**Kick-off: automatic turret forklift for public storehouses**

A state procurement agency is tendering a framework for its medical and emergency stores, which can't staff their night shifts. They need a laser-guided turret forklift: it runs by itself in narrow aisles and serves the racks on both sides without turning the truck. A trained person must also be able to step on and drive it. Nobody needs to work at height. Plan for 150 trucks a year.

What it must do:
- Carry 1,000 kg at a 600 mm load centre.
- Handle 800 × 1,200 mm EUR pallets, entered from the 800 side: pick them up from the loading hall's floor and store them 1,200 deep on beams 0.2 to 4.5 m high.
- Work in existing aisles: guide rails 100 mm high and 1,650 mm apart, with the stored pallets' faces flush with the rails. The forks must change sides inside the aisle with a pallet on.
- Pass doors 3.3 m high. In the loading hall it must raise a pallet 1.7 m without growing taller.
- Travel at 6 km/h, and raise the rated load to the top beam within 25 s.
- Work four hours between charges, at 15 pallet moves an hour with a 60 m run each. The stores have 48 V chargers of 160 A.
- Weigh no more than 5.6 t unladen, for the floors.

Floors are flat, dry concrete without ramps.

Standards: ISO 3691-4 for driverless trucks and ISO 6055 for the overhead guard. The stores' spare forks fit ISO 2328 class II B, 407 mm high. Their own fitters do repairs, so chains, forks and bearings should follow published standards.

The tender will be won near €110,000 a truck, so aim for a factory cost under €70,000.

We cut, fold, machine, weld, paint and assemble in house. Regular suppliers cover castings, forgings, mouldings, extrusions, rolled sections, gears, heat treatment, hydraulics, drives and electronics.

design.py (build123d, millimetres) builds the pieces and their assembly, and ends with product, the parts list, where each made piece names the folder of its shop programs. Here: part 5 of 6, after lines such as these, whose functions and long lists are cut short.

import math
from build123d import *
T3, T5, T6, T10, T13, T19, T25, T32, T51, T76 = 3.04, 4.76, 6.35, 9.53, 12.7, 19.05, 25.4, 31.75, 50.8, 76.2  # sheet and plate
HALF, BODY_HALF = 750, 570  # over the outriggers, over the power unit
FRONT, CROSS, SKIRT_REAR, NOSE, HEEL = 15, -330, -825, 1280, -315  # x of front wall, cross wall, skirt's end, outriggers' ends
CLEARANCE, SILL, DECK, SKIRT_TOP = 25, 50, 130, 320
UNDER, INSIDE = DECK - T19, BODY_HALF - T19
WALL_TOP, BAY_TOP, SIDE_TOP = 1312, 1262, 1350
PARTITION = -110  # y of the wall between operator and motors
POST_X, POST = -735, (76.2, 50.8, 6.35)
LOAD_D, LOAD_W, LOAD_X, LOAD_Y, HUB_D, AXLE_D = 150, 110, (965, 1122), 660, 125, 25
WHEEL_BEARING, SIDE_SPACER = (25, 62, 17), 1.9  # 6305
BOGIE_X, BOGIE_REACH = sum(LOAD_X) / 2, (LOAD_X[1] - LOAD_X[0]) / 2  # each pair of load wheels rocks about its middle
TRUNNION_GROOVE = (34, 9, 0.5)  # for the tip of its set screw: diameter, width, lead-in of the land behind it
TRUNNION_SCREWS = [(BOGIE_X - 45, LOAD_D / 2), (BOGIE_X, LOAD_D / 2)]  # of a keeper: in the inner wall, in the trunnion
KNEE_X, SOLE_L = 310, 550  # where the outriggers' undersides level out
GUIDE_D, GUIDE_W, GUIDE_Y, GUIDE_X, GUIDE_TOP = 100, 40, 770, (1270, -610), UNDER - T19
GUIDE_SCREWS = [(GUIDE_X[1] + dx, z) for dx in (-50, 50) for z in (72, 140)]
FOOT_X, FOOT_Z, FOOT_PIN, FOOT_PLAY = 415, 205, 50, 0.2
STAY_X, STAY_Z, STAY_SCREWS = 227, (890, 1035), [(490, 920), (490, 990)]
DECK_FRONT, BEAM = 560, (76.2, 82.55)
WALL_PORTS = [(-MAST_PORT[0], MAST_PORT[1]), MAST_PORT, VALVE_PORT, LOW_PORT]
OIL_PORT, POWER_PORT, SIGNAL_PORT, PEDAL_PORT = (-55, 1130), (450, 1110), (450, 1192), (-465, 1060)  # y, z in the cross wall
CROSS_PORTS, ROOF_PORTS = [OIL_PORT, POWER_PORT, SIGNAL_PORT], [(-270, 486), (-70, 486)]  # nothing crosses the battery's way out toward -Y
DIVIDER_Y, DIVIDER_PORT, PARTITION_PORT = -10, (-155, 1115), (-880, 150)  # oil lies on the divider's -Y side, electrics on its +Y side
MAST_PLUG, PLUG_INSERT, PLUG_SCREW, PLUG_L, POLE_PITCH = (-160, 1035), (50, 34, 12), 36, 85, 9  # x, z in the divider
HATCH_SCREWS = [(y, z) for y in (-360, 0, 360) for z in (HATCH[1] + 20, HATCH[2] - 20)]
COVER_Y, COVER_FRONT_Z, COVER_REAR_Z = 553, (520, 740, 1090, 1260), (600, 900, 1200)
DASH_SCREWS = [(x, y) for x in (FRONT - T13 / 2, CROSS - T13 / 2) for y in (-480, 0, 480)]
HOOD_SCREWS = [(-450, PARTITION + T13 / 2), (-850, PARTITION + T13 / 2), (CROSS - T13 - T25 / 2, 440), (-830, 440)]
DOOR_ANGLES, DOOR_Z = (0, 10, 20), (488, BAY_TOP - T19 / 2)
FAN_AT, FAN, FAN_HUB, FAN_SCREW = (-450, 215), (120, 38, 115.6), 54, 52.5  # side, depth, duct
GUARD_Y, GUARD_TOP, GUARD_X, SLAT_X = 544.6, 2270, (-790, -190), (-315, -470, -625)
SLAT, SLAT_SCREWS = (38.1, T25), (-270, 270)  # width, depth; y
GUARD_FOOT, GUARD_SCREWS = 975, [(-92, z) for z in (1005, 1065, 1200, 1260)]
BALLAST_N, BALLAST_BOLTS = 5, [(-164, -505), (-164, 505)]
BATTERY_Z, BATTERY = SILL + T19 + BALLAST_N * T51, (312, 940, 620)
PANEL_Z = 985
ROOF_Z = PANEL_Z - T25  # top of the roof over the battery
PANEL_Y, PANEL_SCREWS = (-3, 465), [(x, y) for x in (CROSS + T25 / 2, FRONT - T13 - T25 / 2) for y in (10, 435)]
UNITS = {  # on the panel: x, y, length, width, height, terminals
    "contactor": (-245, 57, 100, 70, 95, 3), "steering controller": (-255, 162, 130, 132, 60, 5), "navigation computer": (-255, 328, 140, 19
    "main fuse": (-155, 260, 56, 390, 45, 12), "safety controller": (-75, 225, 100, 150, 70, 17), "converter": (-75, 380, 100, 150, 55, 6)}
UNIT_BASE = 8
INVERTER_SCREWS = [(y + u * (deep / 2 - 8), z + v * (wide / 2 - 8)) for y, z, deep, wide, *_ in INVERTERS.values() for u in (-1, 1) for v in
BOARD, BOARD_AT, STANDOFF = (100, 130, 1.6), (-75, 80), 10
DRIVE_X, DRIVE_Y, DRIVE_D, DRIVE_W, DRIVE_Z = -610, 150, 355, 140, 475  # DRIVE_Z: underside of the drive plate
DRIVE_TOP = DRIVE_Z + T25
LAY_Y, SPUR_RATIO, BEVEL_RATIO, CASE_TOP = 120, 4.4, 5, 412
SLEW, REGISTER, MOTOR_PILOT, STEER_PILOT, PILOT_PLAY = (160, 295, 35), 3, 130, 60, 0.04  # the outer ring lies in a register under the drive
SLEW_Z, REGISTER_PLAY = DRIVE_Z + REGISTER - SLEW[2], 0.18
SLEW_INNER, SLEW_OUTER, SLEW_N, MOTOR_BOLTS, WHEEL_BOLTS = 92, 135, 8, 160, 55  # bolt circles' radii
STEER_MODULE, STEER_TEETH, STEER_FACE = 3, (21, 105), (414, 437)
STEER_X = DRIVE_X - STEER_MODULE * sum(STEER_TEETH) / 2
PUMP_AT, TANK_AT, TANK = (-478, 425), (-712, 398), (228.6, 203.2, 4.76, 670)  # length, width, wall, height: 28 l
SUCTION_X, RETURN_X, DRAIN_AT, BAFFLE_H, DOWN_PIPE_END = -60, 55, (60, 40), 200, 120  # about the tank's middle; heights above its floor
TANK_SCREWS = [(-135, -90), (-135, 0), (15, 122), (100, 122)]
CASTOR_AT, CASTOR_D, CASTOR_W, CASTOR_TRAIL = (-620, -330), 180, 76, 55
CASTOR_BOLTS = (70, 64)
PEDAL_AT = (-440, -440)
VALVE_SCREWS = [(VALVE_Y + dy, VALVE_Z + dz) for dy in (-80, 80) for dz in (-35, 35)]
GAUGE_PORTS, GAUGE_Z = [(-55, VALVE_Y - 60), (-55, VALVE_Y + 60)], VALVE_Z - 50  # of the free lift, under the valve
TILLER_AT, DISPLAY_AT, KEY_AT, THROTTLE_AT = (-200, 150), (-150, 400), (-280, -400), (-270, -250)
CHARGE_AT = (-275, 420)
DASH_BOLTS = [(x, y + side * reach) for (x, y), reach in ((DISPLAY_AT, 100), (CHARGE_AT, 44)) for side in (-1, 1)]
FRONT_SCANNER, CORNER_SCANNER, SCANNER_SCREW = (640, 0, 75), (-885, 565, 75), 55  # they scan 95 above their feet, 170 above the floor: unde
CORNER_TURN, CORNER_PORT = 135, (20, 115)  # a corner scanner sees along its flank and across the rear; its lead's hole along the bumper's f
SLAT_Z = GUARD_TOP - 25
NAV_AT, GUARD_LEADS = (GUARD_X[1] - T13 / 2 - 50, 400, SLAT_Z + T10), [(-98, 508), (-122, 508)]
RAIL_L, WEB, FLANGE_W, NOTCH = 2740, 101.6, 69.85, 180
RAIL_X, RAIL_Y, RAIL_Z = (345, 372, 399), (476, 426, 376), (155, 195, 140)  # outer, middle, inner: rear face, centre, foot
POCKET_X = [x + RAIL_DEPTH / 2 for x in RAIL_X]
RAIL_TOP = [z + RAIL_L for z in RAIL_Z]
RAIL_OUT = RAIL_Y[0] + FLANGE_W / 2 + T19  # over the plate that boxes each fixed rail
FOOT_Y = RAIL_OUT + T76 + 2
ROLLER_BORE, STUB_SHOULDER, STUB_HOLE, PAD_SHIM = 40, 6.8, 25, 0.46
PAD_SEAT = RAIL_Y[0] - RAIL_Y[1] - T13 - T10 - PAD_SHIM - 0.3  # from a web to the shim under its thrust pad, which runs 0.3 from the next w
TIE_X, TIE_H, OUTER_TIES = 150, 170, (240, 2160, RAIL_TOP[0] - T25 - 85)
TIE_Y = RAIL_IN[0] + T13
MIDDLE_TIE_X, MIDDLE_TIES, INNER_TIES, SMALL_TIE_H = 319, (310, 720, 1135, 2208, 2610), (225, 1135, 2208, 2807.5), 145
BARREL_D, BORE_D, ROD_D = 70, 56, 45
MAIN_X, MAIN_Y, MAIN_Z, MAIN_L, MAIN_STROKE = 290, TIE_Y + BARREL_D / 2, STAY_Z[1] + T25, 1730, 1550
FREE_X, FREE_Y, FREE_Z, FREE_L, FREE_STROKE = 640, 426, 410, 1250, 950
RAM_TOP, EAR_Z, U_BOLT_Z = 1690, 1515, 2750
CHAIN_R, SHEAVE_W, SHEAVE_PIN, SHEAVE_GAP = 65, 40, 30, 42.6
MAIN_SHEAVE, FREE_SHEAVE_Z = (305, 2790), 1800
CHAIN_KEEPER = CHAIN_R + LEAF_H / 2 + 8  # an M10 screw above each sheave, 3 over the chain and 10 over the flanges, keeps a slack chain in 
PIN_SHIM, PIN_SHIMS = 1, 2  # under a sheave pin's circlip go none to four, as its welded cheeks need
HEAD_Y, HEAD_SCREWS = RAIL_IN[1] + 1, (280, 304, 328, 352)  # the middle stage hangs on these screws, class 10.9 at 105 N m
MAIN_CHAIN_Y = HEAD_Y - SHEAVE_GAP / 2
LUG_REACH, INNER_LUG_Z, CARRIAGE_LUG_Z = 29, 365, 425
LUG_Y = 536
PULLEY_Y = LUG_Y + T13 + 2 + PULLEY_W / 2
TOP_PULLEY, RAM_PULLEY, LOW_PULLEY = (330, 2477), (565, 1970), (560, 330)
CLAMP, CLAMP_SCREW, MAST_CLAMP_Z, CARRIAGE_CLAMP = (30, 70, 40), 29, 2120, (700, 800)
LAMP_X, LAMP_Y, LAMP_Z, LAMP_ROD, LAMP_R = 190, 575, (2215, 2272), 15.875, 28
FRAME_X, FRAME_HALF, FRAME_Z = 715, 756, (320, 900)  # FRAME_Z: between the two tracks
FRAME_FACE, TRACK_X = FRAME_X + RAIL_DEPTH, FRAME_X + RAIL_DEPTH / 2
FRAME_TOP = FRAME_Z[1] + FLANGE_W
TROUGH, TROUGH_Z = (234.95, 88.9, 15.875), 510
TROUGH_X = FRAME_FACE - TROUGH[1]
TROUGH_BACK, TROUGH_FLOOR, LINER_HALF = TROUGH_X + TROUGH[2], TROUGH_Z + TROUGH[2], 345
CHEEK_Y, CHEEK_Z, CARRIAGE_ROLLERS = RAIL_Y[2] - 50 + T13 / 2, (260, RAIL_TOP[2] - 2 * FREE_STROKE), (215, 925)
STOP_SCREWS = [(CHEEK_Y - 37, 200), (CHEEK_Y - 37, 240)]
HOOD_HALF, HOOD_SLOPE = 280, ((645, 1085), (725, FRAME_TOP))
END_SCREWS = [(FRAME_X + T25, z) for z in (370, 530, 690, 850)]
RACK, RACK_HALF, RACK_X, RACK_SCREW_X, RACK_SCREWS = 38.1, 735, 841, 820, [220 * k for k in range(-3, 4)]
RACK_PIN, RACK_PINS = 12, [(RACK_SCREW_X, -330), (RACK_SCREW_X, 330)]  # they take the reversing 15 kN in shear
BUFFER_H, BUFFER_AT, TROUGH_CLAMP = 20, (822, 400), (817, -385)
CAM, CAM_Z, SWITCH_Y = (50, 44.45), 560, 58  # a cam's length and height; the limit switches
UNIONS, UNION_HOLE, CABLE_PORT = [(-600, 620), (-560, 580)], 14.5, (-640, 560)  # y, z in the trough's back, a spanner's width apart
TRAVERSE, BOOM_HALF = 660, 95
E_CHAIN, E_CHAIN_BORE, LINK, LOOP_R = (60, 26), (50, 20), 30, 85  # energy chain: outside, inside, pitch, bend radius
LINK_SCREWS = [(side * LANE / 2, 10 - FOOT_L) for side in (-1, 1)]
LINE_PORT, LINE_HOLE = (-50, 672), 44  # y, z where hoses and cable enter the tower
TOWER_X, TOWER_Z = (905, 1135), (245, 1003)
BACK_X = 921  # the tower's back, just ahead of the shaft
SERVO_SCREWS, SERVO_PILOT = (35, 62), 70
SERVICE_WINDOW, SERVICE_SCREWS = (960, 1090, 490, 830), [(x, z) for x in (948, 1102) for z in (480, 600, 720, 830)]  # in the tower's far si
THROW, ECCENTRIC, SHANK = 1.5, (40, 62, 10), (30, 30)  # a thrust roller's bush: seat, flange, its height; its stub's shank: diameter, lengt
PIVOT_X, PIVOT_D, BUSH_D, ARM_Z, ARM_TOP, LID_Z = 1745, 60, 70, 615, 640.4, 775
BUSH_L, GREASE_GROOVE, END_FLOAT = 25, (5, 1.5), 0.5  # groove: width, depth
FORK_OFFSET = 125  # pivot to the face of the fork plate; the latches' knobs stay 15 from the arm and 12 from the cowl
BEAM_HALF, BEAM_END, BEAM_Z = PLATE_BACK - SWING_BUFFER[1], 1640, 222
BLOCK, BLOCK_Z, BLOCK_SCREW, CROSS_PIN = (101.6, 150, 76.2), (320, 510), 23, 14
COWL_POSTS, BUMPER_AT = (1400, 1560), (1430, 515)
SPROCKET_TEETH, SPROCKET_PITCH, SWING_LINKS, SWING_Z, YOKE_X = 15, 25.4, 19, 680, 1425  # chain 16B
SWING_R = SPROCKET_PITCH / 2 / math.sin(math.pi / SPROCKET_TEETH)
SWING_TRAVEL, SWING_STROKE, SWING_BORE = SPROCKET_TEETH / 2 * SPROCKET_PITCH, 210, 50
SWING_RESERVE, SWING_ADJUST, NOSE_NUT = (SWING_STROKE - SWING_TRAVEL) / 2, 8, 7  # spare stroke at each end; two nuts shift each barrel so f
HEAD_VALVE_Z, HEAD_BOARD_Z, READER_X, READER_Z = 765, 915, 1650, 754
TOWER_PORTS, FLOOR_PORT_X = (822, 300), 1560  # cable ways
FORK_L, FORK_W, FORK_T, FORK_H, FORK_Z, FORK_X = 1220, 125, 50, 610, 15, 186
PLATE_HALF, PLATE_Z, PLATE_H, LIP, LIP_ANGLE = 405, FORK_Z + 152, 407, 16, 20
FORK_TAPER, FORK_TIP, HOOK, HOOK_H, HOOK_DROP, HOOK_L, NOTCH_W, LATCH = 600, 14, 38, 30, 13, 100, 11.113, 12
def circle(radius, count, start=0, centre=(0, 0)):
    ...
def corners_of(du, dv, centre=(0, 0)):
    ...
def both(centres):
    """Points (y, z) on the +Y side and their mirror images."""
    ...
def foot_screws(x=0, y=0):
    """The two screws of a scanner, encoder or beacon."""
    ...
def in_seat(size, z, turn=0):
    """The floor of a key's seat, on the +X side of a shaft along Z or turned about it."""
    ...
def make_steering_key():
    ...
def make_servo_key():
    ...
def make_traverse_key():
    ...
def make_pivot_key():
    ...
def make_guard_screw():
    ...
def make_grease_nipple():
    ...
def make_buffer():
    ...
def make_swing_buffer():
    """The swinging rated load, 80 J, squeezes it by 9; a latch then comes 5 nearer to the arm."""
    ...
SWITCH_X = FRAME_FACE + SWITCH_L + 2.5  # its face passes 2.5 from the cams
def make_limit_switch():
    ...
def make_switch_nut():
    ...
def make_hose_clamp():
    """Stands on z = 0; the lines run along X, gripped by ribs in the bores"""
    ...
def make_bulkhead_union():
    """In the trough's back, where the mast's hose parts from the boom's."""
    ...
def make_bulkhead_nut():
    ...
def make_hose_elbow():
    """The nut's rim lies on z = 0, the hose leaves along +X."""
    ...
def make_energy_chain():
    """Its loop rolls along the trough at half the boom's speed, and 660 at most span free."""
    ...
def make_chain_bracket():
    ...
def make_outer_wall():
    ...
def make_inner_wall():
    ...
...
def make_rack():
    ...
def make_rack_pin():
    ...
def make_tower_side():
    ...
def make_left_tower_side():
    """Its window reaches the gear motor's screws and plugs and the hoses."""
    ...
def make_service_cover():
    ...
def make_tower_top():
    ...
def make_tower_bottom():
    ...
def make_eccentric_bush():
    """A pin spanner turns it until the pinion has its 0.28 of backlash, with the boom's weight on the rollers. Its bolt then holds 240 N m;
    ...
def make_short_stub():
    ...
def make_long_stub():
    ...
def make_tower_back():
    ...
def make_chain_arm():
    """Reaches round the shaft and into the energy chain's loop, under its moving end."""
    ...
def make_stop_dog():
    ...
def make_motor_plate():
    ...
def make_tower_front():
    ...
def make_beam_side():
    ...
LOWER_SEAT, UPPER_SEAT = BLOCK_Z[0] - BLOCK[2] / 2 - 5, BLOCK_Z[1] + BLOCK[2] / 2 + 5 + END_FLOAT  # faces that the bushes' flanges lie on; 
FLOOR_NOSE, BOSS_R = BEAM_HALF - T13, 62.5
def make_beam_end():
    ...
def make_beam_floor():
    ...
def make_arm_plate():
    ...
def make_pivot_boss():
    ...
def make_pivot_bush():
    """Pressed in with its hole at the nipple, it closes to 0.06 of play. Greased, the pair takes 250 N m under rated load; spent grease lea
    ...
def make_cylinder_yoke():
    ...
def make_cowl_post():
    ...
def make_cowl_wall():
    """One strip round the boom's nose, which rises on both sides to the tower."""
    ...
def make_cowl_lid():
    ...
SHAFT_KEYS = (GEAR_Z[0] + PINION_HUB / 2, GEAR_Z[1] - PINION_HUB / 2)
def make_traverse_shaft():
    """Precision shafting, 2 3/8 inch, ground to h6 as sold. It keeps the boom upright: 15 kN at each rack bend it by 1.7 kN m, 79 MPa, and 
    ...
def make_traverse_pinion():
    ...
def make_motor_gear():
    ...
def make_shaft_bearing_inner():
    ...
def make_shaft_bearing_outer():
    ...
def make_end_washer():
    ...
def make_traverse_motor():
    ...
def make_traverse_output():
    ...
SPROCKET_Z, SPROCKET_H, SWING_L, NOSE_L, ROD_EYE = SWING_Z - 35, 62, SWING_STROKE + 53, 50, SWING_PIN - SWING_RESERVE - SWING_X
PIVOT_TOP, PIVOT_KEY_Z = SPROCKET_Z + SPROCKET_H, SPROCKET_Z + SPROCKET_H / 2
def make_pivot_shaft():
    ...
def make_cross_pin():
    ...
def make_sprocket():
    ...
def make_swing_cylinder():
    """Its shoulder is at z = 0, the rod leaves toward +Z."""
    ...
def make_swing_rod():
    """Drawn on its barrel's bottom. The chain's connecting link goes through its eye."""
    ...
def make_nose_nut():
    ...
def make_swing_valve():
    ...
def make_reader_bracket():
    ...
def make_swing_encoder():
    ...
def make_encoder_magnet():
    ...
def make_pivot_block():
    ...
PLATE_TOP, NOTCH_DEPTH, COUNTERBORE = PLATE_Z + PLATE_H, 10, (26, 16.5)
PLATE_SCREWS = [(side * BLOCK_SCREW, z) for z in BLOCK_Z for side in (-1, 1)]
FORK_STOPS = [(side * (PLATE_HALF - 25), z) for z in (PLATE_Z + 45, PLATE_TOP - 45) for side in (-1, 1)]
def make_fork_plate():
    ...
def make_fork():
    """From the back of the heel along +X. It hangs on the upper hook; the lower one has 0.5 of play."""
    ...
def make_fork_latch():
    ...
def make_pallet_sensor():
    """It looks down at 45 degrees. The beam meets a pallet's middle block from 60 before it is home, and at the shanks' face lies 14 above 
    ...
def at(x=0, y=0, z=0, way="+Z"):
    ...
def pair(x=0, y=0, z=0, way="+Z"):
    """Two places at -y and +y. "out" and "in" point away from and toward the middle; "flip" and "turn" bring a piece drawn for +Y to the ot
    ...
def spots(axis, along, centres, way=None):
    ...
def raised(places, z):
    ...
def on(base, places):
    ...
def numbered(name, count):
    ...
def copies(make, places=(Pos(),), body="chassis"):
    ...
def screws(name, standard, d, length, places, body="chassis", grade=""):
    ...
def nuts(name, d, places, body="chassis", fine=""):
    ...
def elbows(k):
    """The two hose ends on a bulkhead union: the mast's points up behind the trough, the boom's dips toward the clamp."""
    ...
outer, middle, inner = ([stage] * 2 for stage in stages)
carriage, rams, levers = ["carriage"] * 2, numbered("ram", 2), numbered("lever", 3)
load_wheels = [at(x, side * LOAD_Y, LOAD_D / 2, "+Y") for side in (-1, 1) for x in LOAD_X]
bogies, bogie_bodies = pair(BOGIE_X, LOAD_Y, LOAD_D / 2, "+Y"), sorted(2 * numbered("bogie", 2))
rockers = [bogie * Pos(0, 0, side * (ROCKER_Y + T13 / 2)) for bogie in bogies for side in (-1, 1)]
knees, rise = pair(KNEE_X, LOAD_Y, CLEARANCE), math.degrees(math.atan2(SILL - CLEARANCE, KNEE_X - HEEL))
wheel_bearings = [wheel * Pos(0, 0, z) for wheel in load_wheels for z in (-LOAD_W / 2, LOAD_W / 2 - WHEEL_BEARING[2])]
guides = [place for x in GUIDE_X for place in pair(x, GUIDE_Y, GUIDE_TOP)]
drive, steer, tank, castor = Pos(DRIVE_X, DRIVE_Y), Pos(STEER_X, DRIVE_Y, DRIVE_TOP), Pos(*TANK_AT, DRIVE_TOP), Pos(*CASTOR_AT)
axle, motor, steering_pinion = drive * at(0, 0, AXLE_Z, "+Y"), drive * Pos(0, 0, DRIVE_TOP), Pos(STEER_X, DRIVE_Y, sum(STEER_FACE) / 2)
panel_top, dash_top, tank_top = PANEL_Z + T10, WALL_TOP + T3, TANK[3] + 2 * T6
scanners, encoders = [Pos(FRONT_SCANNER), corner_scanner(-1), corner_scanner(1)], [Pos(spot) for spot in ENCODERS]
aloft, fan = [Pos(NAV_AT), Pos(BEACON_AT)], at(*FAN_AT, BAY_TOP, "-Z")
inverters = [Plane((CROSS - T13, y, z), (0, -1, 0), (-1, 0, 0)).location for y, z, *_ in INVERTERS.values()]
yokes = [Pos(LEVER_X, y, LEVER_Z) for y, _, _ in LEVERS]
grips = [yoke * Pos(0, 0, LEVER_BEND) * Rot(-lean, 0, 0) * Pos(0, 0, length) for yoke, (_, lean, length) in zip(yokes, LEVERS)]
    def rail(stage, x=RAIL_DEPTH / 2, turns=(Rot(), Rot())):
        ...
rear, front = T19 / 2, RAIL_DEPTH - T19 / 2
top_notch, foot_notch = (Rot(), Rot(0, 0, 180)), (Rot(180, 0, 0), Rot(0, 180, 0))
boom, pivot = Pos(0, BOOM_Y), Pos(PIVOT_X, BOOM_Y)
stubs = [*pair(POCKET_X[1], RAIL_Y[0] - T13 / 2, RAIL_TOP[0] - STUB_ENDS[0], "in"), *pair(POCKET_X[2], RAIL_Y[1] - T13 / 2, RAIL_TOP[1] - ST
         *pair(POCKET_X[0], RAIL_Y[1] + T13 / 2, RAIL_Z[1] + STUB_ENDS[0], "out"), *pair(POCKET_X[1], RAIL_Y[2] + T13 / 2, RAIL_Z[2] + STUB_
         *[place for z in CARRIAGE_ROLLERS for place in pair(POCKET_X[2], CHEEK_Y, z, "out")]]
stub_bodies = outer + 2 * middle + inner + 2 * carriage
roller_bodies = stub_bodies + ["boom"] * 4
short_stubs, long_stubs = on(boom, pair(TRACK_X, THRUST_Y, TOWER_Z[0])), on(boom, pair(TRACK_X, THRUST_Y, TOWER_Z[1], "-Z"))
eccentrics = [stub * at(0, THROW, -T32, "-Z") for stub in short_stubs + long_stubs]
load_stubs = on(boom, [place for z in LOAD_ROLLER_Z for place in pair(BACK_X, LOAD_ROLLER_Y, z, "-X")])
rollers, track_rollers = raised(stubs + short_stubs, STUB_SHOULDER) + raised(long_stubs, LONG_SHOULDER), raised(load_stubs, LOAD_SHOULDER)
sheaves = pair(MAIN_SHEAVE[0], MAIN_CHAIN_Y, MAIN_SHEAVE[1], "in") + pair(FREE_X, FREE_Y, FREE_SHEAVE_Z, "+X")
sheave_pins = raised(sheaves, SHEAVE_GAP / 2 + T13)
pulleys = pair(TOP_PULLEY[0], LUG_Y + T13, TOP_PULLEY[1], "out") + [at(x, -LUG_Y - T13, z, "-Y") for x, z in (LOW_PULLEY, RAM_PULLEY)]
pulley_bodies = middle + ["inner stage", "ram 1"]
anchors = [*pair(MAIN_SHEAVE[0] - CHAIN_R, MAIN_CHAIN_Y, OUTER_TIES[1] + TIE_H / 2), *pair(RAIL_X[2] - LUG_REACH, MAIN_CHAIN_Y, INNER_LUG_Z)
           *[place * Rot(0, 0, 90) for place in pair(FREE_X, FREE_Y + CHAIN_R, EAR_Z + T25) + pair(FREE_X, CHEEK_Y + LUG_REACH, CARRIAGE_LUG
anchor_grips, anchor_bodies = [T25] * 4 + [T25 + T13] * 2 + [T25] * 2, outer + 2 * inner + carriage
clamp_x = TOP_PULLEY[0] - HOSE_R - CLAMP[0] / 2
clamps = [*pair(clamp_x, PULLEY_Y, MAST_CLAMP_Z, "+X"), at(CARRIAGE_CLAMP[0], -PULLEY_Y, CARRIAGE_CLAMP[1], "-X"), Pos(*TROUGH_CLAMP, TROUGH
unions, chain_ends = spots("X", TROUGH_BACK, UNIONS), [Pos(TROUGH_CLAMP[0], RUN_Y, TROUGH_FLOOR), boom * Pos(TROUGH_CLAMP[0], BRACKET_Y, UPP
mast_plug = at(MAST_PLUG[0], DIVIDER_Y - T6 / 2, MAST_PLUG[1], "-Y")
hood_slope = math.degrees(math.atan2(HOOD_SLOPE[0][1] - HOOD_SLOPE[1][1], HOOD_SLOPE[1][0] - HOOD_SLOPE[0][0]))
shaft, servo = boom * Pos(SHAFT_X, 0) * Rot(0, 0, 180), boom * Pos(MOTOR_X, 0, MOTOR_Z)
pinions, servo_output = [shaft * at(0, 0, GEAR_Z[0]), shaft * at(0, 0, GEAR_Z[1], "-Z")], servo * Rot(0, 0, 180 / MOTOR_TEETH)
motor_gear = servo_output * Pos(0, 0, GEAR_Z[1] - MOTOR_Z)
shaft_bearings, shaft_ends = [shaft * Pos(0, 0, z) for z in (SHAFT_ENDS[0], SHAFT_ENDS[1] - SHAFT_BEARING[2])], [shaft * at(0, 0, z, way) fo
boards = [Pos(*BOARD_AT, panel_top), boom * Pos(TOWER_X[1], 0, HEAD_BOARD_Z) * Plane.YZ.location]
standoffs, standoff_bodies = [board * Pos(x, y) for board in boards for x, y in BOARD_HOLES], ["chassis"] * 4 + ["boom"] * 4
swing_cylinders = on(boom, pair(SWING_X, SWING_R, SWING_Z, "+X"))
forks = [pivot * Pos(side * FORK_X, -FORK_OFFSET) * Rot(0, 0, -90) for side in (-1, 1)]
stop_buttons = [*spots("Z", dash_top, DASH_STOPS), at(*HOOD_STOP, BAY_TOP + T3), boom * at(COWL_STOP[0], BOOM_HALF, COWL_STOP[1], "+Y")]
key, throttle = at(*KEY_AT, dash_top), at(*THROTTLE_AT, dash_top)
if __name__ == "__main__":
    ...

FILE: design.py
    assembly = Compound(children=[
        *copies(make_battery_floor),  # Battery floor
        *copies(make_battery_roof),  # Battery roof
        *copies(make_skirt, pair(y=BODY_HALF - T19 / 2)),  # Skirt
        *copies(make_cross_wall),  # Cross wall
        *copies(make_front_wall),  # Front wall
        *copies(make_inner_wall, pair(y=BODY_HALF + T19 / 2)),  # Inner wall
        *copies(make_outer_wall, pair(y=HALF - T19 / 2)),  # Outer wall
        *copies(make_outrigger_top, pair(z=DECK - T19 / 2, way="flip")),  # Outrigger top
        *copies(make_outrigger_end, pair(HEEL, LOAD_Y)),  # Outrigger end
        *copies(make_outrigger_nose, pair(NOSE - 45, BODY_HALF + T19 + 55)),  # Outrigger nose
        *copies(make_outrigger_sole, knees + [knee * Pos(-1.1, 0) * Rot(0, rise, 0) * Pos(-SOLE_L, 0) for knee in knees]),  # Outrigger sole
        *copies(make_roller_pad, guides[:2]),  # Roller pad
        *copies(make_front_beam),  # Front beam
        *copies(make_belly_plate),  # Belly plate
        *copies(make_deck),  # Deck
        *copies(make_deck_rib, [at(FRONT + 200), at(DECK_FRONT)]),  # Deck rib
        *copies(make_bumper),  # Bumper
        *copies(make_partition),  # Partition
        *copies(make_divider),  # Divider
        *copies(make_operator_floor),  # Operator floor
        *copies(make_drive_cheek),  # Drive cheek
        *copies(make_drive_plate),  # Drive plate
        *copies(make_rear_post, pair(POST_X, BODY_HALF - POST[1] / 2)),  # Rear post
        *copies(make_post_plug, pair(POST_X, BODY_HALF - POST[1] / 2, BAY_TOP)),  # Post plug
        *copies(make_door_rail),  # Door rail
        *copies(make_hood_ledge),  # Hood ledge
        *copies(make_panel_ledge, [at(x, 0, PANEL_Z) for x, _ in PANEL_SCREWS[::2]]),  # Panel ledge
        *copies(make_guard_seat, pair(y=GUARD_Y - T19 / 2)),  # Guard seat
        *copies(make_mast_stay, pair(y=BODY_HALF - T19 / 2)),  # Mast stay
        *copies(make_stay_pad, pair(STAY_X, 0, STAY_Z[0] + 65, "flip")),  # Stay pad
        *copies(make_foot_lug, pair(FOOT_X, FOOT_Y + T51 / 2, FOOT_Z)),  # Foot lug
        *copies(make_scanner_shelf, [scanners[0], encoders[0], *aloft]),  # Scanner shelf
        *copies(make_corner_shelf, pair(z=CORNER_SCANNER[2] - T10 / 2, way="flip")),  # Corner shelf

        *copies(make_wheel_hub, load_wheels, numbered("load wheel", 4)),  # Wheel hub
        *copies(make_load_tyre, load_wheels, numbered("load wheel", 4)),  # Load tyre
        *copies(make_wheel_bearing_outer, wheel_bearings, sorted(2 * numbered("load wheel", 4))),  # Wheel bearing outer
        *copies(make_wheel_bearing_inner, wheel_bearings, sorted(2 * bogie_bodies)),  # Wheel bearing inner
        *copies(make_hub_spacer, raised(load_wheels, WHEEL_BEARING[2] - LOAD_W / 2), bogie_bodies),  # Hub spacer
        *copies(make_side_spacer, raised(load_wheels, LOAD_W / 2) + raised(load_wheels, -LOAD_W / 2 - SIDE_SPACER), 2 * bogie_bodies),  # Side spacer
        *copies(make_wheel_axle, load_wheels, bogie_bodies),  # Wheel axle
        *copies(make_rocker, rockers, bogie_bodies),  # Rocker
        *copies(make_rocker_bush, rockers, bogie_bodies),  # Rocker bush
        *copies(make_trunnion, pair(BOGIE_X, HALF, LOAD_D / 2, "out") + pair(BOGIE_X, BODY_HALF, LOAD_D / 2, "in")),  # Trunnion
        *screws("Trunnion set screw", "ISO4026", 8, 25, [place for y in (HALF - T19 / 2, BODY_HALF + T19 / 2) for place in pair(BOGIE_X, y, (LOAD_D - TRUNNION_GROOVE[0]) / 2 - 25, "-Z")]),  # Trunnion set screw
        *copies(make_trunnion_keeper, pair(y=BODY_HALF - T6 / 2)),  # Trunnion keeper
        *screws("Keeper screw", "ISO4017", 8, 16, [place for x, z in TRUNNION_SCREWS for place in pair(x, BODY_HALF - T6, z, "in")]),  # Keeper screw
        *copies(make_guide_flange, pair(y=BODY_HALF + T13 / 2)),  # Guide flange
        *copies(make_guide_arm, pair(GUIDE_X[1], 0, GUIDE_TOP + T19 / 2, "flip")),  # Guide arm
        *copies(make_guide_gusset, pair(GUIDE_X[1], BODY_HALF + T13, UNDER, "turn")),  # Guide gusset
        *screws("Bracket bolt", "ISO4017", 12, 30, [place for x, z in GUIDE_SCREWS for place in pair(x, BODY_HALF + T13, z, "out")]),  # Bracket bolt
        *copies(make_guide_sleeve, guides),  # Guide sleeve
        *copies(make_guide_roller, guides, numbered("guide roller", 4)),  # Guide roller
        *screws("Guide bolt", "ISO4017", 16, 65, [guide * at(0, 0, -GUIDE_W - 8, "-Z") for guide in guides]),  # Guide bolt
        *copies(make_castor_plate, [castor]),  # Castor plate
        *copies(make_castor_fork, [castor], "castor swivel"),  # Castor fork
        *copies(make_castor_wheel, [castor * at(-CASTOR_TRAIL, 0, CASTOR_D / 2, "+Y")], "castor wheel"),  # Castor wheel
        *screws("Castor bolt", "ISO4762", 12, 30, spots("Z", CASTOR_H - 12, corners_of(*CASTOR_BOLTS, CASTOR_AT), "-Z")),  # Castor bolt

        *copies(make_gear_case, [drive], "drive unit"),  # Gear case
        *copies(make_input_pinion, [drive], "traction rotor"),  # Input pinion
        *copies(make_lay_shaft, [drive * Pos(0, LAY_Y)], "lay shaft"),  # Lay shaft
        *copies(make_output_shaft, [axle], "drive wheel"),  # Output shaft
        *copies(make_drive_rim, [axle], "drive wheel"),  # Drive rim
        *copies(make_drive_tyre, [axle], "drive wheel"),  # Drive tyre
        *screws("Wheel bolt", "ISO4762", 16, 40, on(axle, spots("Z", -10, circle(WHEEL_BOLTS, 6), "-Z")), "drive wheel"),  # Wheel bolt
        *copies(make_ring_gear, [drive], "drive unit"),  # Ring gear
        *copies(make_slewing_inner, raised([drive], SLEW_Z), "drive unit"),  # Slewing inner
        *copies(make_slewing_outer, raised([drive], SLEW_Z)),  # Slewing outer
        *screws("Ring screw", "ISO4762", 10, 70, on(drive, spots("Z", SLEW_Z + SLEW[2] - 12, circle(SLEW_INNER, SLEW_N, 22.5))), "drive unit"),  # Ring screw
        *screws("Slewing screw", "ISO4762", 10, 50, on(motor, spots("Z", 0, circle(SLEW_OUTER, SLEW_N, 22.5)))),  # Slewing screw
        *copies(make_traction_motor, [motor]),  # Traction motor
        *copies(make_traction_rotor, [motor], "traction rotor"),  # Traction rotor
        *screws("Motor screw", "ISO4762", 12, 35, on(motor, spots("Z", 14, circle(MOTOR_BOLTS, 4, 45)))),  # Motor screw
        *copies(make_brake, raised([motor], MOTOR_H)),  # Brake
        *copies(make_brake_disc, raised([motor], MOTOR_H), "traction rotor"),  # Brake disc
        *screws("Brake screw", "ISO4762", 8, 85, on(motor, spots("Z", MOTOR_H + 70, circle(85, 3, 60)))),  # Brake screw
        *copies(make_steering_motor, [steer]),  # Steering motor
        *copies(make_steering_shaft, [steer], "steering pinion"),  # Steering shaft
        *copies(make_steering_key, [Pos(STEER_X, DRIVE_Y) * in_seat(25, (sum(STEER_FACE) + GEAR_HUB) / 2)], "steering pinion"),  # Steering key
        *copies(make_steering_pinion, [steering_pinion], "steering pinion"),  # Steering pinion
        *screws("Steering set screw", "ISO4026", 8, 10, [steering_pinion * at(-22.5, 0, (STEERING_PINION[3] + GEAR_HUB) / 2, "-X")], "steering pinion"),  # Steering set screw
        *screws("Steering motor screw", "ISO4762", 8, 30, on(steer, spots("Z", 14, corners_of(40, 40)))),  # Steering motor screw
        *copies(make_pump_unit, [Pos(*PUMP_AT, DRIVE_TOP) * Rot(0, 0, -90)]),  # Pump unit
        *screws("Pump screw", "ISO4762", 12, 35, spots("Z", DRIVE_TOP + 14, corners_of(90, 90, PUMP_AT))),  # Pump screw
        *copies(make_tank_base, [tank]),  # Tank base
        *copies(make_tank_spigot, [tank * Pos(SUCTION_X, 0)]),  # Tank spigot
        *copies(make_tank_baffle, raised([tank], T6)),  # Tank baffle
        *copies(make_tank_shell, [tank]),  # Tank shell
        *copies(make_tank_lid, raised([tank], tank_top - T6)),  # Tank lid
        *copies(make_drain_plug, [tank * at(*DRAIN_AT, 0, "-Z")]),  # Drain plug
        *copies(make_return_filter, [tank * Pos(RETURN_X, 0, tank_top)]),  # Return filter
        *screws("Filter screw", "ISO4762", 6, 16, on(tank, spots("Z", tank_top + 8, FILTER_SCREWS))),  # Filter screw
        *screws("Tank screw", "ISO4762", 8, 20, on(tank, spots("Z", T6, TANK_SCREWS))),  # Tank screw

        *copies(make_ballast, [at(z=SILL + T19 + k * T51) for k in range(BALLAST_N)]),  # Ballast
        *copies(make_battery, [at(BALLAST_BOLTS[0][0], 0, BATTERY_Z)]),  # Battery
        *screws("Ballast bolt", "ISO4762", 16, 280, spots("Z", BATTERY_Z + 10, BALLAST_BOLTS)),  # Ballast bolt
        *copies(make_controller_panel, [at(z=PANEL_Z)]),  # Controller panel
        *screws("Panel screw", "ISO4762", 8, 25, spots("Z", panel_top, PANEL_SCREWS)),  # Panel screw
        *copies(make_pump_inverter, inverters[:1]),  # Pump inverter
        *copies(make_traction_inverter, inverters[1:]),  # Traction inverter
        *screws("Inverter screw", "ISO4762", 6, 16, spots("X", CROSS - T13 - UNIT_BASE, INVERTER_SCREWS, "-X")),  # Inverter screw
        *copies(make_steering_controller, [at(*UNITS["steering controller"][:2], panel_top)]),  # Steering controller
        *copies(make_navigation_computer, [at(*UNITS["navigation computer"][:2], panel_top)]),  # Navigation computer
        *copies(make_contactor, [at(*UNITS["contactor"][:2], panel_top)]),  # Contactor
        *copies(make_main_fuse, [at(*UNITS["main fuse"][:2], panel_top)]),  # Main fuse
        *copies(make_converter, [at(*UNITS["converter"][:2], panel_top)]),  # Converter
        *copies(make_safety_controller, [at(*UNITS["safety controller"][:2], panel_top)]),  # Safety controller
        *screws("Unit screw", "ISO4762", 6, 16, spots("Z", panel_top + UNIT_BASE, [screw for name in UNITS for screw in unit_screws(name)])),  # Unit screw
        *copies(make_mast_plug, [mast_plug]),  # Mast plug
        *screws("Plug screw", "ISO4762", 4, 12, [mast_plug * Pos(side * PLUG_SCREW, 0, 5) for side in (-1, 1)]),  # Plug screw
        *copies(make_standoff, standoffs, standoff_bodies),  # Standoff
        *copies(make_valve_board, raised(boards, STANDOFF), ["chassis", "boom"]),  # Valve board
        *screws("Board screw", "ISO4762", 4, 8, raised(standoffs, STANDOFF + BOARD[2]), standoff_bodies),  # Board screw
        *copies(make_safety_scanner, scanners),  # Safety scanner
        *copies(make_height_encoder, encoders),  # Height encoder
        *copies(make_navigation_scanner, aloft[:1]),  # Navigation scanner
        *copies(make_beacon, aloft[1:]),  # Beacon
        *screws("Scanner screw", "ISO4762", 6, 16, [place for unit in scanners + encoders + aloft for place in on(unit, spots("Z", 8, foot_screws()))]),  # Scanner screw
        *copies(make_grommet, spots("X", FRONT, WALL_PORTS) + spots("X", CROSS - T13, CROSS_PORTS, "-X") + spots("Z", ROOF_Z, ROOF_PORTS) + spots("Y", DIVIDER_Y + T6 / 2, [DIVIDER_PORT])),  # Grommet
        *copies(make_lead_grommet, [*[on_flat(side, *CORNER_PORT) for side in (-1, 1)], *spots("Y", PARTITION, [PARTITION_PORT], "-Y"), *spots("X", CROSS - T13, [PEDAL_PORT], "-X")]),  # Lead grommet

        *copies(make_control_valve),  # Control valve
        *screws("Valve screw", "ISO7380", 8, 30, spots("X", FRONT, VALVE_SCREWS)),  # Valve screw
        *copies(make_lever_yoke, yokes, levers),  # Lever yoke
        *copies(make_lift_lever, yokes[:1], levers[0]),  # Lift lever
        *copies(make_traverse_lever, yokes[1:2], levers[1]),  # Traverse lever
        *copies(make_swing_lever, yokes[2:], levers[2]),  # Swing lever
        *copies(make_lever_grip, grips, levers),  # Lever grip
        *copies(make_dash),  # Dash
        *screws("Dash screw", "ISO7380", 6, 16, spots("Z", dash_top, DASH_SCREWS)),  # Dash screw
        *copies(make_dash_grommet, spots("Z", dash_top, GUARD_LEADS)),  # Dash grommet
        *copies(make_lever_bezel, [at(z=dash_top)]),  # Lever bezel
        *copies(make_steering_sensor, [at(*TILLER_AT, WALL_TOP)]),  # Steering sensor
        *copies(make_steering_spindle, [at(*TILLER_AT, WALL_TOP)], "steering wheel"),  # Steering spindle
        *copies(make_steering_wheel, [at(*TILLER_AT, WALL_TOP)], "steering wheel"),  # Steering wheel
        *screws("Wheel set screw", "ISO4026", 6, 16, [at(TILLER_AT[0] - 23, TILLER_AT[1], WALL_TOP + TILLER_SCREW_Z, "-X")], "steering wheel"),  # Wheel set screw
        *screws("Tiller screw", "ISO4762", 5, 12, spots("Z", dash_top, circle(32, 3, 0, TILLER_AT))),  # Tiller screw
        *copies(make_display, [at(*DISPLAY_AT, dash_top)]),  # Display
        *copies(make_charging_socket, [at(*CHARGE_AT, dash_top)]),  # Charging socket
        *screws("Dash bolt", "ISO4762", 5, 16, spots("Z", dash_top + 5, DASH_BOLTS)),  # Dash bolt
        *nuts("Dash nut", 5, spots("Z", WALL_TOP, DASH_BOLTS, "-Z")),  # Dash nut
        *copies(make_stop_button, stop_buttons, ["chassis"] * 3 + ["boom"]),  # Stop button
        *copies(make_key_switch, [key]),  # Key switch
        *copies(make_throttle, [throttle]),  # Throttle
        *copies(make_panel_nut, [switch * at(0, 0, -T3, "-Z") for switch in (key, throttle, *stop_buttons)], ["chassis"] * 5 + ["boom"]),  # Panel nut
        *copies(make_foot_switch, [at(*PEDAL_AT, SKIRT_TOP)]),  # Foot switch
        *screws("Pedal screw", "ISO4762", 5, 16, on(at(*PEDAL_AT, SKIRT_TOP), pair(0, 50, 4))),  # Pedal screw
        *copies(make_floor_mat, [at(z=SKIRT_TOP)]),  # Floor mat
        *copies(make_right_cover),  # Right cover
        *copies(make_left_cover),  # Left cover
        *copies(make_nut_strip, pair(FRONT - T13 - T3, COVER_Y)),  # Nut strip
        *screws("Cover screw", "ISO7380", 6, 25, spots("X", FRONT, both([(COVER_Y, z) for z in COVER_FRONT_Z])) + spots("X", POST_X + T3, both([(COVER_Y, z) for z in COVER_REAR_Z]))),  # Cover screw
        *copies(make_motor_door),  # Motor door
        *screws("Door screw", "ISO7380", 6, 16, [radial(angle, z) for angle in DOOR_ANGLES for z in DOOR_Z]),  # Door screw
        *copies(make_motor_hood),  # Motor hood
        *screws("Hood screw", "ISO7380", 6, 16, spots("Z", BAY_TOP + T3, HOOD_SCREWS)),  # Hood screw
        *copies(make_fan_frame, [fan]),  # Fan frame
        *copies(make_fan_rotor, [fan], "fan"),  # Fan rotor
        *screws("Fan screw", "ISO7380", 4, 12, spots("Z", BAY_TOP + T3, corners_of(FAN_SCREW, FAN_SCREW, FAN_AT))),  # Fan screw
        *nuts("Fan nut", 4, on(fan, spots("Z", 5, corners_of(FAN_SCREW, FAN_SCREW)))),  # Fan nut
        *copies(make_battery_hatch),  # Battery hatch
        *screws("Hatch screw", "ISO7380", 6, 12, spots("X", FRONT + T3, HATCH_SCREWS)),  # Hatch screw
        *copies(make_guard_side, [at(y=-GUARD_Y - T19 / 2)]),  # Guard side
        *copies(make_left_guard_side, [at(y=GUARD_Y + T19 / 2)]),  # Left guard side
        *copies(make_guard_bar, [at(GUARD_X[1], 0, GUARD_TOP - 40), at(GUARD_X[0] + 12, 0, GUARD_TOP - 52)]),  # Guard bar
        *copies(make_guard_slat, [at(x, 0, SLAT_Z) for x in SLAT_X]),  # Guard slat
        *screws("Slat screw", "ISO4762", 8, 25, [at(x, y, SLAT_Z - SLAT[1], "-Z") for x in SLAT_X for y in SLAT_SCREWS]),  # Slat screw
        *copies(make_guard_screw, [place for x, z in GUARD_SCREWS for place in pair(x, GUARD_Y + T19, z, "out")]),  # Guard screw

        *copies(make_rail_web, rail(0) + rail(1, turns=(Rot(0, 180, 0),) * 2) + rail(2), outer + middle + inner),  # Rail web
        *copies(make_rail_flange, rail(0, rear) + rail(2, front), outer + inner),  # Rail flange
        *copies(make_notched_flange, rail(0, front, top_notch) + rail(1, front, top_notch) + rail(1, rear, foot_notch) + rail(2, rear, foot_notch), outer + 2 * middle + inner),  # Notched flange
        *copies(make_rail_cover, pair(POCKET_X[0], RAIL_OUT - T19 / 2, RAIL_Z[0] + RAIL_L / 2)),  # Rail cover
        *copies(make_stub_axle, stubs, stub_bodies),  # Stub axle
        *copies(make_pad_shim, raised(stubs, PAD_SEAT), stub_bodies),  # Pad shim
        *copies(make_thrust_pad, raised(stubs, PAD_SEAT + PAD_SHIM), stub_bodies),  # Thrust pad
        *copies(make_mast_roller_race, rollers, roller_bodies),  # Mast roller race
        *copies(make_mast_roller, rollers, numbered("mast roller", 12) + numbered("thrust roller", 4)),  # Mast roller
        *copies(make_tie_side, pair(0, TIE_Y - T19 / 2, OUTER_TIES[2])),  # Tie side
        *copies(make_heavy_tie_side, [place for z in OUTER_TIES[:2] for place in pair(0, TIE_Y - T32 / 2, z)]),  # Heavy tie side
        *copies(make_outer_spine),  # Outer spine
        *copies(make_outer_tie, [at(z=z) for z in OUTER_TIES]),  # Outer tie
        *copies(make_top_yoke, [at(z=RAIL_TOP[0] - T25 / 2)]),  # Top yoke
        *copies(make_stay_side, pair(y=RAIL_OUT + T13 / 2)),  # Stay side
        *copies(make_stay_tie),  # Stay tie
        *copies(make_cylinder_shelf, pair(z=MAIN_Z - T25 / 2, way="flip")),  # Cylinder shelf
        *copies(make_foot_boss, pair(FOOT_X, RAIL_OUT + T76 / 2, FOOT_Z)),  # Foot boss
        *copies(make_foot_pin, pair(FOOT_X, FOOT_Y + T51, FOOT_Z, "out")),  # Foot pin

        *screws("Pin set screw", "ISO4026", 12, 40, pair(FOOT_X - (FOOT_PIN - FOOT_PLAY) / 2 - 40, FOOT_Y + T51 / 2, FOOT_Z, "-X")),  # Pin set screw
        *screws("Stay screw", "ISO4762", 16, 35, spots("X", STAY_X - T19, both(STAY_SCREWS), "-X")),  # Stay screw
        *copies(make_anchor_arm, pair(0, MAIN_CHAIN_Y, OUTER_TIES[1] + (TIE_H - T25) / 2)),  # Anchor arm
        *copies(make_mast_clamp_bracket, pair(clamp_x - T10 / 2, 0, MAST_CLAMP_Z, "flip")),  # Mast clamp bracket
        *copies(make_lamp_arm, pair(LAMP_X, LAMP_Y, 0, "turn")),  # Lamp arm
        *copies(make_lamp, pair(LAMP_X, LAMP_Y, LAMP_Z[1])),  # Lamp
        *copies(make_lamp_lens, pair(LAMP_X, LAMP_Y, LAMP_Z[1])),  # Lamp lens
        *copies(make_main_cylinder, pair(MAIN_X, MAIN_Y, MAIN_Z)),  # Main cylinder
        *copies(make_main_rod, pair(MAIN_X, MAIN_Y, MAIN_Z), middle),  # Main rod
        *copies(make_pressure_sensor, pair(MAIN_X - BARREL_D / 2, MAIN_Y, MAIN_Z + 42, "-X") + spots("Z", GAUGE_Z, GAUGE_PORTS, "-Z")),  # Pressure sensor
        *copies(make_u_bolt, pair(MAIN_X, MAIN_Y, U_BOLT_Z, "turn")),  # U bolt
        *nuts("U bolt nut", 10, [place for dx in (-40, 40) for place in pair(MAIN_X + dx, TIE_Y - T19, U_BOLT_Z, "in")]),  # U bolt nut
        *copies(make_middle_lug, [place for z in MIDDLE_TIES for place in pair(0, HEAD_Y + T25 / 2, z)], "middle stage"),  # Middle lug
        *copies(make_middle_tie, [at(z=z) for z in MIDDLE_TIES], "middle stage"),  # Middle tie
        *copies(make_middle_spine, body="middle stage"),  # Middle spine
        *copies(make_head_block, pair(y=HEAD_Y + T25 / 2), middle),  # Head block
        *copies(make_sheave_cheek, pair(y=HEAD_Y - SHEAVE_GAP - T13 / 2), middle),  # Sheave cheek
        *copies(make_head_plate, [at(z=RAIL_TOP[1])], "middle stage"),  # Head plate
        *screws("Head screw", "ISO4762", 12, 50, [place for x in HEAD_SCREWS for place in pair(x, HEAD_Y + T25 / 2, RAIL_TOP[1] + T32)], "middle stage", "10.9"),  # Head screw
        *copies(make_pulley_hanger, pair(y=LUG_Y + T13 / 2), middle),  # Pulley hanger
        *copies(make_inner_tie, [at(z=z) for z in INNER_TIES], "inner stage"),  # Inner tie
        *copies(make_centre_post, [at(RAIL_X[2] + T19)], "inner stage"),  # Centre post
        *copies(make_inner_cap, [at(z=RAIL_TOP[2])], "inner stage"),  # Inner cap
        *copies(make_carriage_stop, pair(RAIL_X[2] + T19, STOP_SCREWS[0][0]), inner),  # Carriage stop
        *screws("Stop screw", "ISO4762", 10, 35, spots("X", RAIL_X[2] + 2 * T19, both(STOP_SCREWS)), "inner stage"),  # Stop screw
        *copies(make_cylinder_foot, pair(z=FREE_Z - T25 / 2, way="flip"), inner),  # Cylinder foot
        *copies(make_foot_gusset, pair(0, 384 + T13 / 2, FREE_Z - T25), inner),  # Foot gusset
        *copies(make_cylinder_bracket, pair(z=EAR_Z - T13 / 2, way="flip"), inner),  # Cylinder bracket
        *copies(make_free_cylinder, pair(FREE_X, FREE_Y, FREE_Z, "turn"), inner),  # Free cylinder
        *copies(make_free_rod, pair(FREE_X, FREE_Y, FREE_Z), rams),  # Free rod
        *nuts("Port nut", 20, pair(MAIN_X, MAIN_Y, MAIN_Z - T25, "-Z") + pair(FREE_X, FREE_Y, FREE_Z - T25, "-Z"), outer + inner, "x1.5"),  # Port nut
        *copies(make_port_union, raised(pair(MAIN_X, MAIN_Y, MAIN_Z) + pair(FREE_X, FREE_Y, FREE_Z), UNION_GRIP - PORT_L), outer + inner),  # Port union
        *copies(make_ram_saddle, pair(FREE_X, FREE_Y, RAM_TOP), rams),  # Ram saddle
        *copies(make_ram_cheek, [place for side in (-1, 1) for place in pair(FREE_X + side * (SHEAVE_GAP + T13) / 2, FREE_Y)], 2 * rams),  # Ram cheek
        *screws("Rod screw", "ISO4762", 16, 50, pair(MAIN_X, MAIN_Y, RAIL_TOP[1] + T32) + pair(FREE_X, FREE_Y, RAM_TOP + T19), middle + rams),  # Rod screw
        *copies(make_pulley_arm, [at(FREE_X - SHEAVE_GAP / 2 - 1.5 * T13)], "ram 1"),  # Pulley arm
        *copies(make_pulley_lug, [at(x, -LUG_Y - T13 / 2, z) for x, z in (LOW_PULLEY, RAM_PULLEY)], pulley_bodies[2:]),  # Pulley lug
        *copies(make_chain_sheave, sheaves, numbered("chain sheave", 4)),  # Chain sheave
        *copies(make_sheave_bush, sheaves, numbered("chain sheave", 4)),  # Sheave bush
        *copies(make_long_sheave_pin, sheave_pins[:2], middle),  # Long sheave pin
        *copies(make_sheave_pin, sheave_pins[2:], rams),  # Sheave pin
        *screws("Chain keeper", "ISO4017", 10, 50, on(at(z=CHAIN_KEEPER), sheave_pins), middle + rams),  # Chain keeper
        *screws("Sheave set screw", "ISO4026", 6, 25, pair(MAIN_SHEAVE[0] - 40, HEAD_Y + T25 / 2, MAIN_SHEAVE[1], "-X")
                + [at(FREE_X + (SHEAVE_GAP + T13) / 2, side * FREE_Y - 40, FREE_SHEAVE_Z, "-Y") for side in (-1, 1)], middle + rams),  # Sheave set screw
        *copies(make_pin_shim, [pin * Pos(0, 0, -CHEEK_SPANS[k < 2] - (layer + 1) * PIN_SHIM) for layer in range(PIN_SHIMS) for k, pin in enumerate(sheave_pins)], PIN_SHIMS * (middle + rams)),  # Pin shim
        *copies(make_circlip, raised(sheave_pins[:2], -LONG_GRIP - 1.55) + raised(sheave_pins[2:], -PIN_GRIP - 1.55), middle + rams),  # Circlip
        *copies(make_chain_lug, [place * Rot(0, 0, 180) for place in pair(RAIL_X[2], MAIN_CHAIN_Y, INNER_LUG_Z - T25 / 2)]
                + [place * Rot(0, 0, 90) for place in pair(FREE_X, CHEEK_Y, CARRIAGE_LUG_Z - T25 / 2, "turn")], inner + carriage),  # Chain lug
        *copies(make_chain_anchor, anchors, anchor_bodies),  # Chain anchor
        *nuts("Jam nut", 16, anchors, anchor_bodies),  # Jam nut
        *nuts("Anchor nut", 16, [anchor * at(0, 0, -grip, "-Z") for anchor, grip in zip(anchors, anchor_grips)], anchor_bodies),  # Anchor nut
        *copies(make_pulley_washer, pulleys, pulley_bodies),  # Pulley washer
        *copies(make_pulley_sleeve, pulleys, pulley_bodies),  # Pulley sleeve
        *copies(make_hose_pulley, raised(pulleys, PULLEY_Y - LUG_Y - T13), numbered("hose pulley", 4)),  # Hose pulley
        *screws("Pulley screw", "ISO4762", 12, 70, raised(pulleys, SLEEVE_L + SLEEVE_HEAD), pulley_bodies),  # Pulley screw
        *copies(make_hose_clamp, clamps, outer + carriage),  # Hose clamp
        *screws("Clamp screw", "ISO4762", 6, 40, [place for clamp in clamps for place in on(clamp, pair(0, CLAMP_SCREW, CLAMP[0]))], 2 * outer + 2 * carriage),  # Clamp screw
        *copies(make_bulkhead_union, unions, carriage),  # Bulkhead union
        *copies(make_bulkhead_nut, spots("X", TROUGH_X, UNIONS, "-X"), carriage),  # Bulkhead nut
        *copies(make_hose_elbow, elbows(0) + elbows(1), "carriage"),  # Hose elbow
        *copies(make_energy_chain, chain_ends[:1], "carriage"),  # Energy chain
        *copies(make_chain_bracket, chain_ends[1:], "boom"),  # Chain bracket
        *screws("Link screw", "ISO7380", 4, 8, [end * Pos(*screw, (E_CHAIN[1] - E_CHAIN_BORE[1]) / 2) for end in chain_ends for screw in LINK_SCREWS], carriage + ["boom"] * 2),  # Link screw

        *copies(make_carriage_cheek, pair(y=CHEEK_Y - T25 / 2), carriage),  # Carriage cheek
        *copies(make_carriage_tie, [at(z=FRAME_TOP), at(z=CHEEK_Z[0] + T19)], "carriage"),  # Carriage tie
        *copies(make_hood_cheek, pair(y=HOOD_HALF - T10 / 2), carriage),  # Hood cheek
        *copies(make_hood_plate, [Pos(HOOD_SLOPE[1][0], 0, FRAME_TOP) * Rot(0, hood_slope, 0)], "carriage"),  # Hood plate
        *copies(make_track, [at(TRACK_X, 0, FRAME_Z[0], "-Z"), at(TRACK_X, 0, FRAME_Z[1])], carriage),  # Track
        *copies(make_trough, [at(TROUGH_X, 0, TROUGH_Z + TROUGH[0] / 2, "+X")], "carriage"),  # Trough
        *copies(make_trough_liner, body="carriage"),  # Trough liner
        *copies(make_hose_fence, [at(FRAME_FACE, 0, TROUGH_FLOOR)], "carriage"),  # Hose fence
        *copies(make_frame_post, pair(y=FRAME_HALF - T25 / 2), carriage),  # Frame post
        *copies(make_limit_cam, pair(FRAME_FACE, TRAVERSE + SWITCH_Y, TROUGH_FLOOR), carriage),  # Limit cam
        *copies(make_carriage_clamp_bracket, [at(CARRIAGE_CLAMP[0] + T10 / 2, 0, CARRIAGE_CLAMP[1], "-Z")], "carriage"),  # Carriage clamp bracket
        *copies(make_frame_end, pair(y=FRAME_HALF + T13 / 2), carriage),  # Frame end
        *screws("End screw", "ISO4762", 10, 35, [place for x, z in END_SCREWS for place in pair(x, FRAME_HALF + T13, z, "out")], "carriage"),  # End screw
        *copies(make_rack, [at(z=FRAME_Z[0] + RACK / 2), at(z=FRAME_Z[1] - RACK / 2)], carriage),  # Rack
        *screws("Rack screw", "ISO4762", 10, 55, [at(RACK_SCREW_X, y, z, way) for z, way in ((FRAME_Z[0] + RACK, "+Z"), (FRAME_Z[1] - RACK, "-Z")) for y in RACK_SCREWS], "carriage"),  # Rack screw
        *copies(make_rack_pin, spots("Z", FRAME_Z[0] + (RACK - T19) / 2, RACK_PINS) + spots("Z", FRAME_Z[1] - (RACK - T19) / 2, RACK_PINS), "carriage"),  # Rack pin
        *copies(make_buffer, pair(BUFFER_AT[0], FRAME_HALF, BUFFER_AT[1], "in"), carriage),  # Buffer

        *copies(make_tower_side, [boom * at(y=T13 / 2 - BOOM_HALF)], "boom"),  # Tower side
        *copies(make_left_tower_side, [boom * at(y=BOOM_HALF - T13 / 2)], "boom"),  # Left tower side
        *copies(make_service_cover, [boom * at(y=BOOM_HALF + T5 / 2)], "boom"),  # Service cover
        *screws("Service screw", "ISO7380", 8, 16, on(boom, spots("Y", BOOM_HALF + T5, SERVICE_SCREWS)), "boom"),  # Service screw
        *copies(make_tower_top, raised([boom], TOWER_Z[1]), "boom"),  # Tower top
        *copies(make_tower_bottom, [boom * at(0, 0, TOWER_Z[0], "-Z")], "boom"),  # Tower bottom
        *copies(make_tower_back, [boom], "boom"),  # Tower back
        *copies(make_tower_front, [boom], "boom"),  # Tower front
        *copies(make_motor_plate, [boom], "boom"),  # Motor plate
        *copies(make_stop_dog, on(boom, pair(y=FRAME_HALF - BUFFER_H - TRAVERSE - T19 / 2)), "boom"),  # Stop dog
        *copies(make_chain_arm, [boom], "boom"),  # Chain arm
        *copies(make_eccentric_bush, eccentrics, "boom"),  # Eccentric bush
        *copies(make_short_stub, short_stubs, "boom"),  # Short stub
        *copies(make_long_stub, long_stubs, "boom"),  # Long stub
        *screws("Stub bolt", "ISO4017", 16, 35, [bush * Pos(0, THROW, ECCENTRIC[2]) for bush in eccentrics], "boom"),  # Stub bolt
        *copies(make_load_stub, load_stubs, "boom"),  # Load stub
        *copies(make_track_roller_race, track_rollers, "boom"),  # Track roller race
        *copies(make_track_roller, track_rollers, numbered("load roller", 4)),  # Track roller
        *copies(make_limit_switch, on(boom, pair(SWITCH_X, SWITCH_Y, CAM_Z, "-X")), "boom"),  # Limit switch
        *copies(make_switch_nut, on(boom, pair(BACK_X, SWITCH_Y, CAM_Z, "-X")), "boom"),  # Switch nut
        *copies(make_boom_grommet, on(boom, [at(TOWER_X[1], 0, TOWER_PORTS[0], "+X"), at(TOWER_X[1] - T13, 0, TOWER_PORTS[1], "-X"), at(FLOOR_PORT_X, 0, LOWER_SEAT - T25, "-Z")])
                + [at(TROUGH_BACK, *CABLE_PORT, "+X")], ["boom"] * 3 + ["carriage"]),  # Boom grommet
        *copies(make_line_grommet, [boom * at(BACK_X, *LINE_PORT, "-X")], "boom"),  # Line grommet
        *copies(make_beam_side, on(boom, pair(y=BEAM_HALF - T13 / 2)), "boom"),  # Beam side
        *copies(make_swing_buffer, on(boom, pair(BUMPER_AT[0], BEAM_HALF, BUMPER_AT[1], "out")), "boom"),  # Swing buffer
        *copies(make_beam_end, [boom], "boom"),  # Beam end
        *copies(make_beam_floor, raised([boom], LOWER_SEAT), "boom"),  # Beam floor
        *copies(make_arm_plate, raised([boom], ARM_TOP), "boom"),  # Arm plate
        *copies(make_pivot_boss, raised([pivot], UPPER_SEAT), "boom"),  # Pivot boss
        *copies(make_pivot_bush, [pivot * at(0, 0, LOWER_SEAT), pivot * at(0, 0, UPPER_SEAT, "-Z")], "boom"),  # Pivot bush
        *copies(make_grease_nipple, [pivot * at(FLOOR_NOSE, 0, LOWER_SEAT - BUSH_L / 2, "+X"), pivot * at(BOSS_R, 0, UPPER_SEAT + BUSH_L / 2, "+X")], "boom"),  # Grease nipple
        *copies(make_cylinder_yoke, [boom], "boom"),  # Cylinder yoke
        *copies(make_cowl_post, [boom * at(x) for x in COWL_POSTS], "boom"),  # Cowl post
        *copies(make_cowl_wall, [boom], "boom"),  # Cowl wall
        *copies(make_cowl_lid, [boom], "boom"),  # Cowl lid
        *screws("Cowl screw", "ISO4762", 8, 16, [boom * at(x, 0, LID_Z) for x in COWL_POSTS], "boom"),  # Cowl screw
        *copies(make_traverse_shaft, [shaft], "traverse shaft"),  # Traverse shaft
        *copies(make_traverse_pinion, pinions, "traverse shaft"),  # Traverse pinion
        *copies(make_shaft_bearing_inner, shaft_bearings, "traverse shaft"),  # Shaft bearing inner
        *copies(make_shaft_bearing_outer, shaft_bearings, "boom"),  # Shaft bearing outer
        *copies(make_end_washer, shaft_ends, "traverse shaft"),  # End washer
        *screws("End bolt", "ISO4017", 12, 25, raised(shaft_ends, T5), "traverse shaft"),  # End bolt
        *copies(make_traverse_motor, [servo], "boom"),  # Traverse motor
        *copies(make_traverse_output, [servo_output], "traverse motor"),  # Traverse output
        *copies(make_motor_gear, [motor_gear], "traverse motor"),  # Motor gear
        *copies(make_traverse_key, [shaft * in_seat(60, z) for z in SHAFT_KEYS], "traverse shaft"),  # Traverse key
        *copies(make_servo_key, [motor_gear * in_seat(35, GEAR_HUB / 2)], "traverse motor"),  # Servo key
        *screws("Gear set screw", "ISO4026", 8, 10, [gear * at(-bore / 2 - 10, 0, (wide + hub) / 2, "-X")
                                                     for gear, (_, _, bore, wide, _, hub) in zip([*pinions, motor_gear], (TRAVERSE_PINION, TRAVERSE_PINION, MOTOR_GEAR))],
                ["traverse shaft"] * 2 + ["traverse motor"]),  # Gear set screw
        *screws("Servo screw", "ISO4762", 8, 25, on(servo, spots("Z", -14, corners_of(*SERVO_SCREWS), "-Z")), "boom"),  # Servo screw
        *copies(make_swing_cylinder, swing_cylinders, "boom"),  # Swing cylinder
        *copies(make_swing_rod, raised([swing_cylinders[0], swing_cylinders[1] * Pos(0, 0, SWING_TRAVEL)], SWING_RESERVE), numbered("swing rod", 2)),  # Swing rod
        *copies(make_nose_nut, on(boom, pair(YOKE_X, SWING_R, SWING_Z, "-X") + pair(YOKE_X + T19, SWING_R, SWING_Z, "+X")), "boom"),  # Nose nut
        *copies(make_swing_valve, [boom * at(TOWER_X[1], 0, HEAD_VALVE_Z)], "boom"),  # Swing valve
        *screws("Swing valve screw", "ISO4762", 8, 70, on(boom, pair(TOWER_X[1] + 60, 58, HEAD_VALVE_Z, "+X")), "boom"),  # Swing valve screw
        *copies(make_reader_bracket, [boom], "boom"),  # Reader bracket
        *copies(make_swing_encoder, raised([pivot], READER_Z), "boom"),  # Swing encoder
        *screws("Reader screw", "ISO4762", 4, 10, on(pivot, spots("Z", READER_Z + T3, [(-13, 0), (13, 0)])), "boom"),  # Reader screw
        *screws("Reader foot screw", "ISO4762", 6, 16, on(boom, pair(READER_X - 20, 12, ARM_TOP + T3)), "boom"),  # Reader foot screw

        *copies(make_pivot_shaft, [pivot], "forks"),  # Pivot shaft
        *copies(make_pivot_block, [pivot * at(z=z) for z in BLOCK_Z], "forks"),  # Pivot block
        *copies(make_cross_pin, [pivot * at(0, 0, z, "+X") for z in BLOCK_Z], "forks"),  # Cross pin
        *copies(make_pivot_key, [pivot * in_seat(50, PIVOT_KEY_Z, turn) for turn in (0, 180)], "forks"),  # Pivot key
        *copies(make_sprocket, raised([pivot], SPROCKET_Z), "forks"),  # Sprocket
        *screws("Sprocket set screw", "ISO4026", 8, 16, [pivot * at(0, -41, SPROCKET_Z + 13, "-Y")], "forks"),  # Sprocket set screw
        *copies(make_encoder_magnet, raised([pivot], PIVOT_TOP), "forks"),  # Encoder magnet
        *copies(make_fork_plate, [pivot], "forks"),  # Fork plate
        *screws("Plate screw", "ISO4762", 16, 45, on(pivot, spots("Y", COUNTERBORE[1] - FORK_OFFSET, PLATE_SCREWS, "-Y")), "forks"),  # Plate screw
        *copies(make_fork, raised(forks, FORK_Z), "forks"),  # Fork
        *copies(make_fork_latch, [fork * at(-LATCH, 0, PLATE_TOP) for fork in forks], "forks"),  # Fork latch
        *screws("Fork stop", "ISO4762", 8, 20, on(pivot, spots("Y", -FORK_OFFSET, FORK_STOPS, "-Y")), "forks"),  # Fork stop
        *copies(make_pallet_sensor, raised([pivot], PLATE_Z), "forks"),  # Pallet sensor
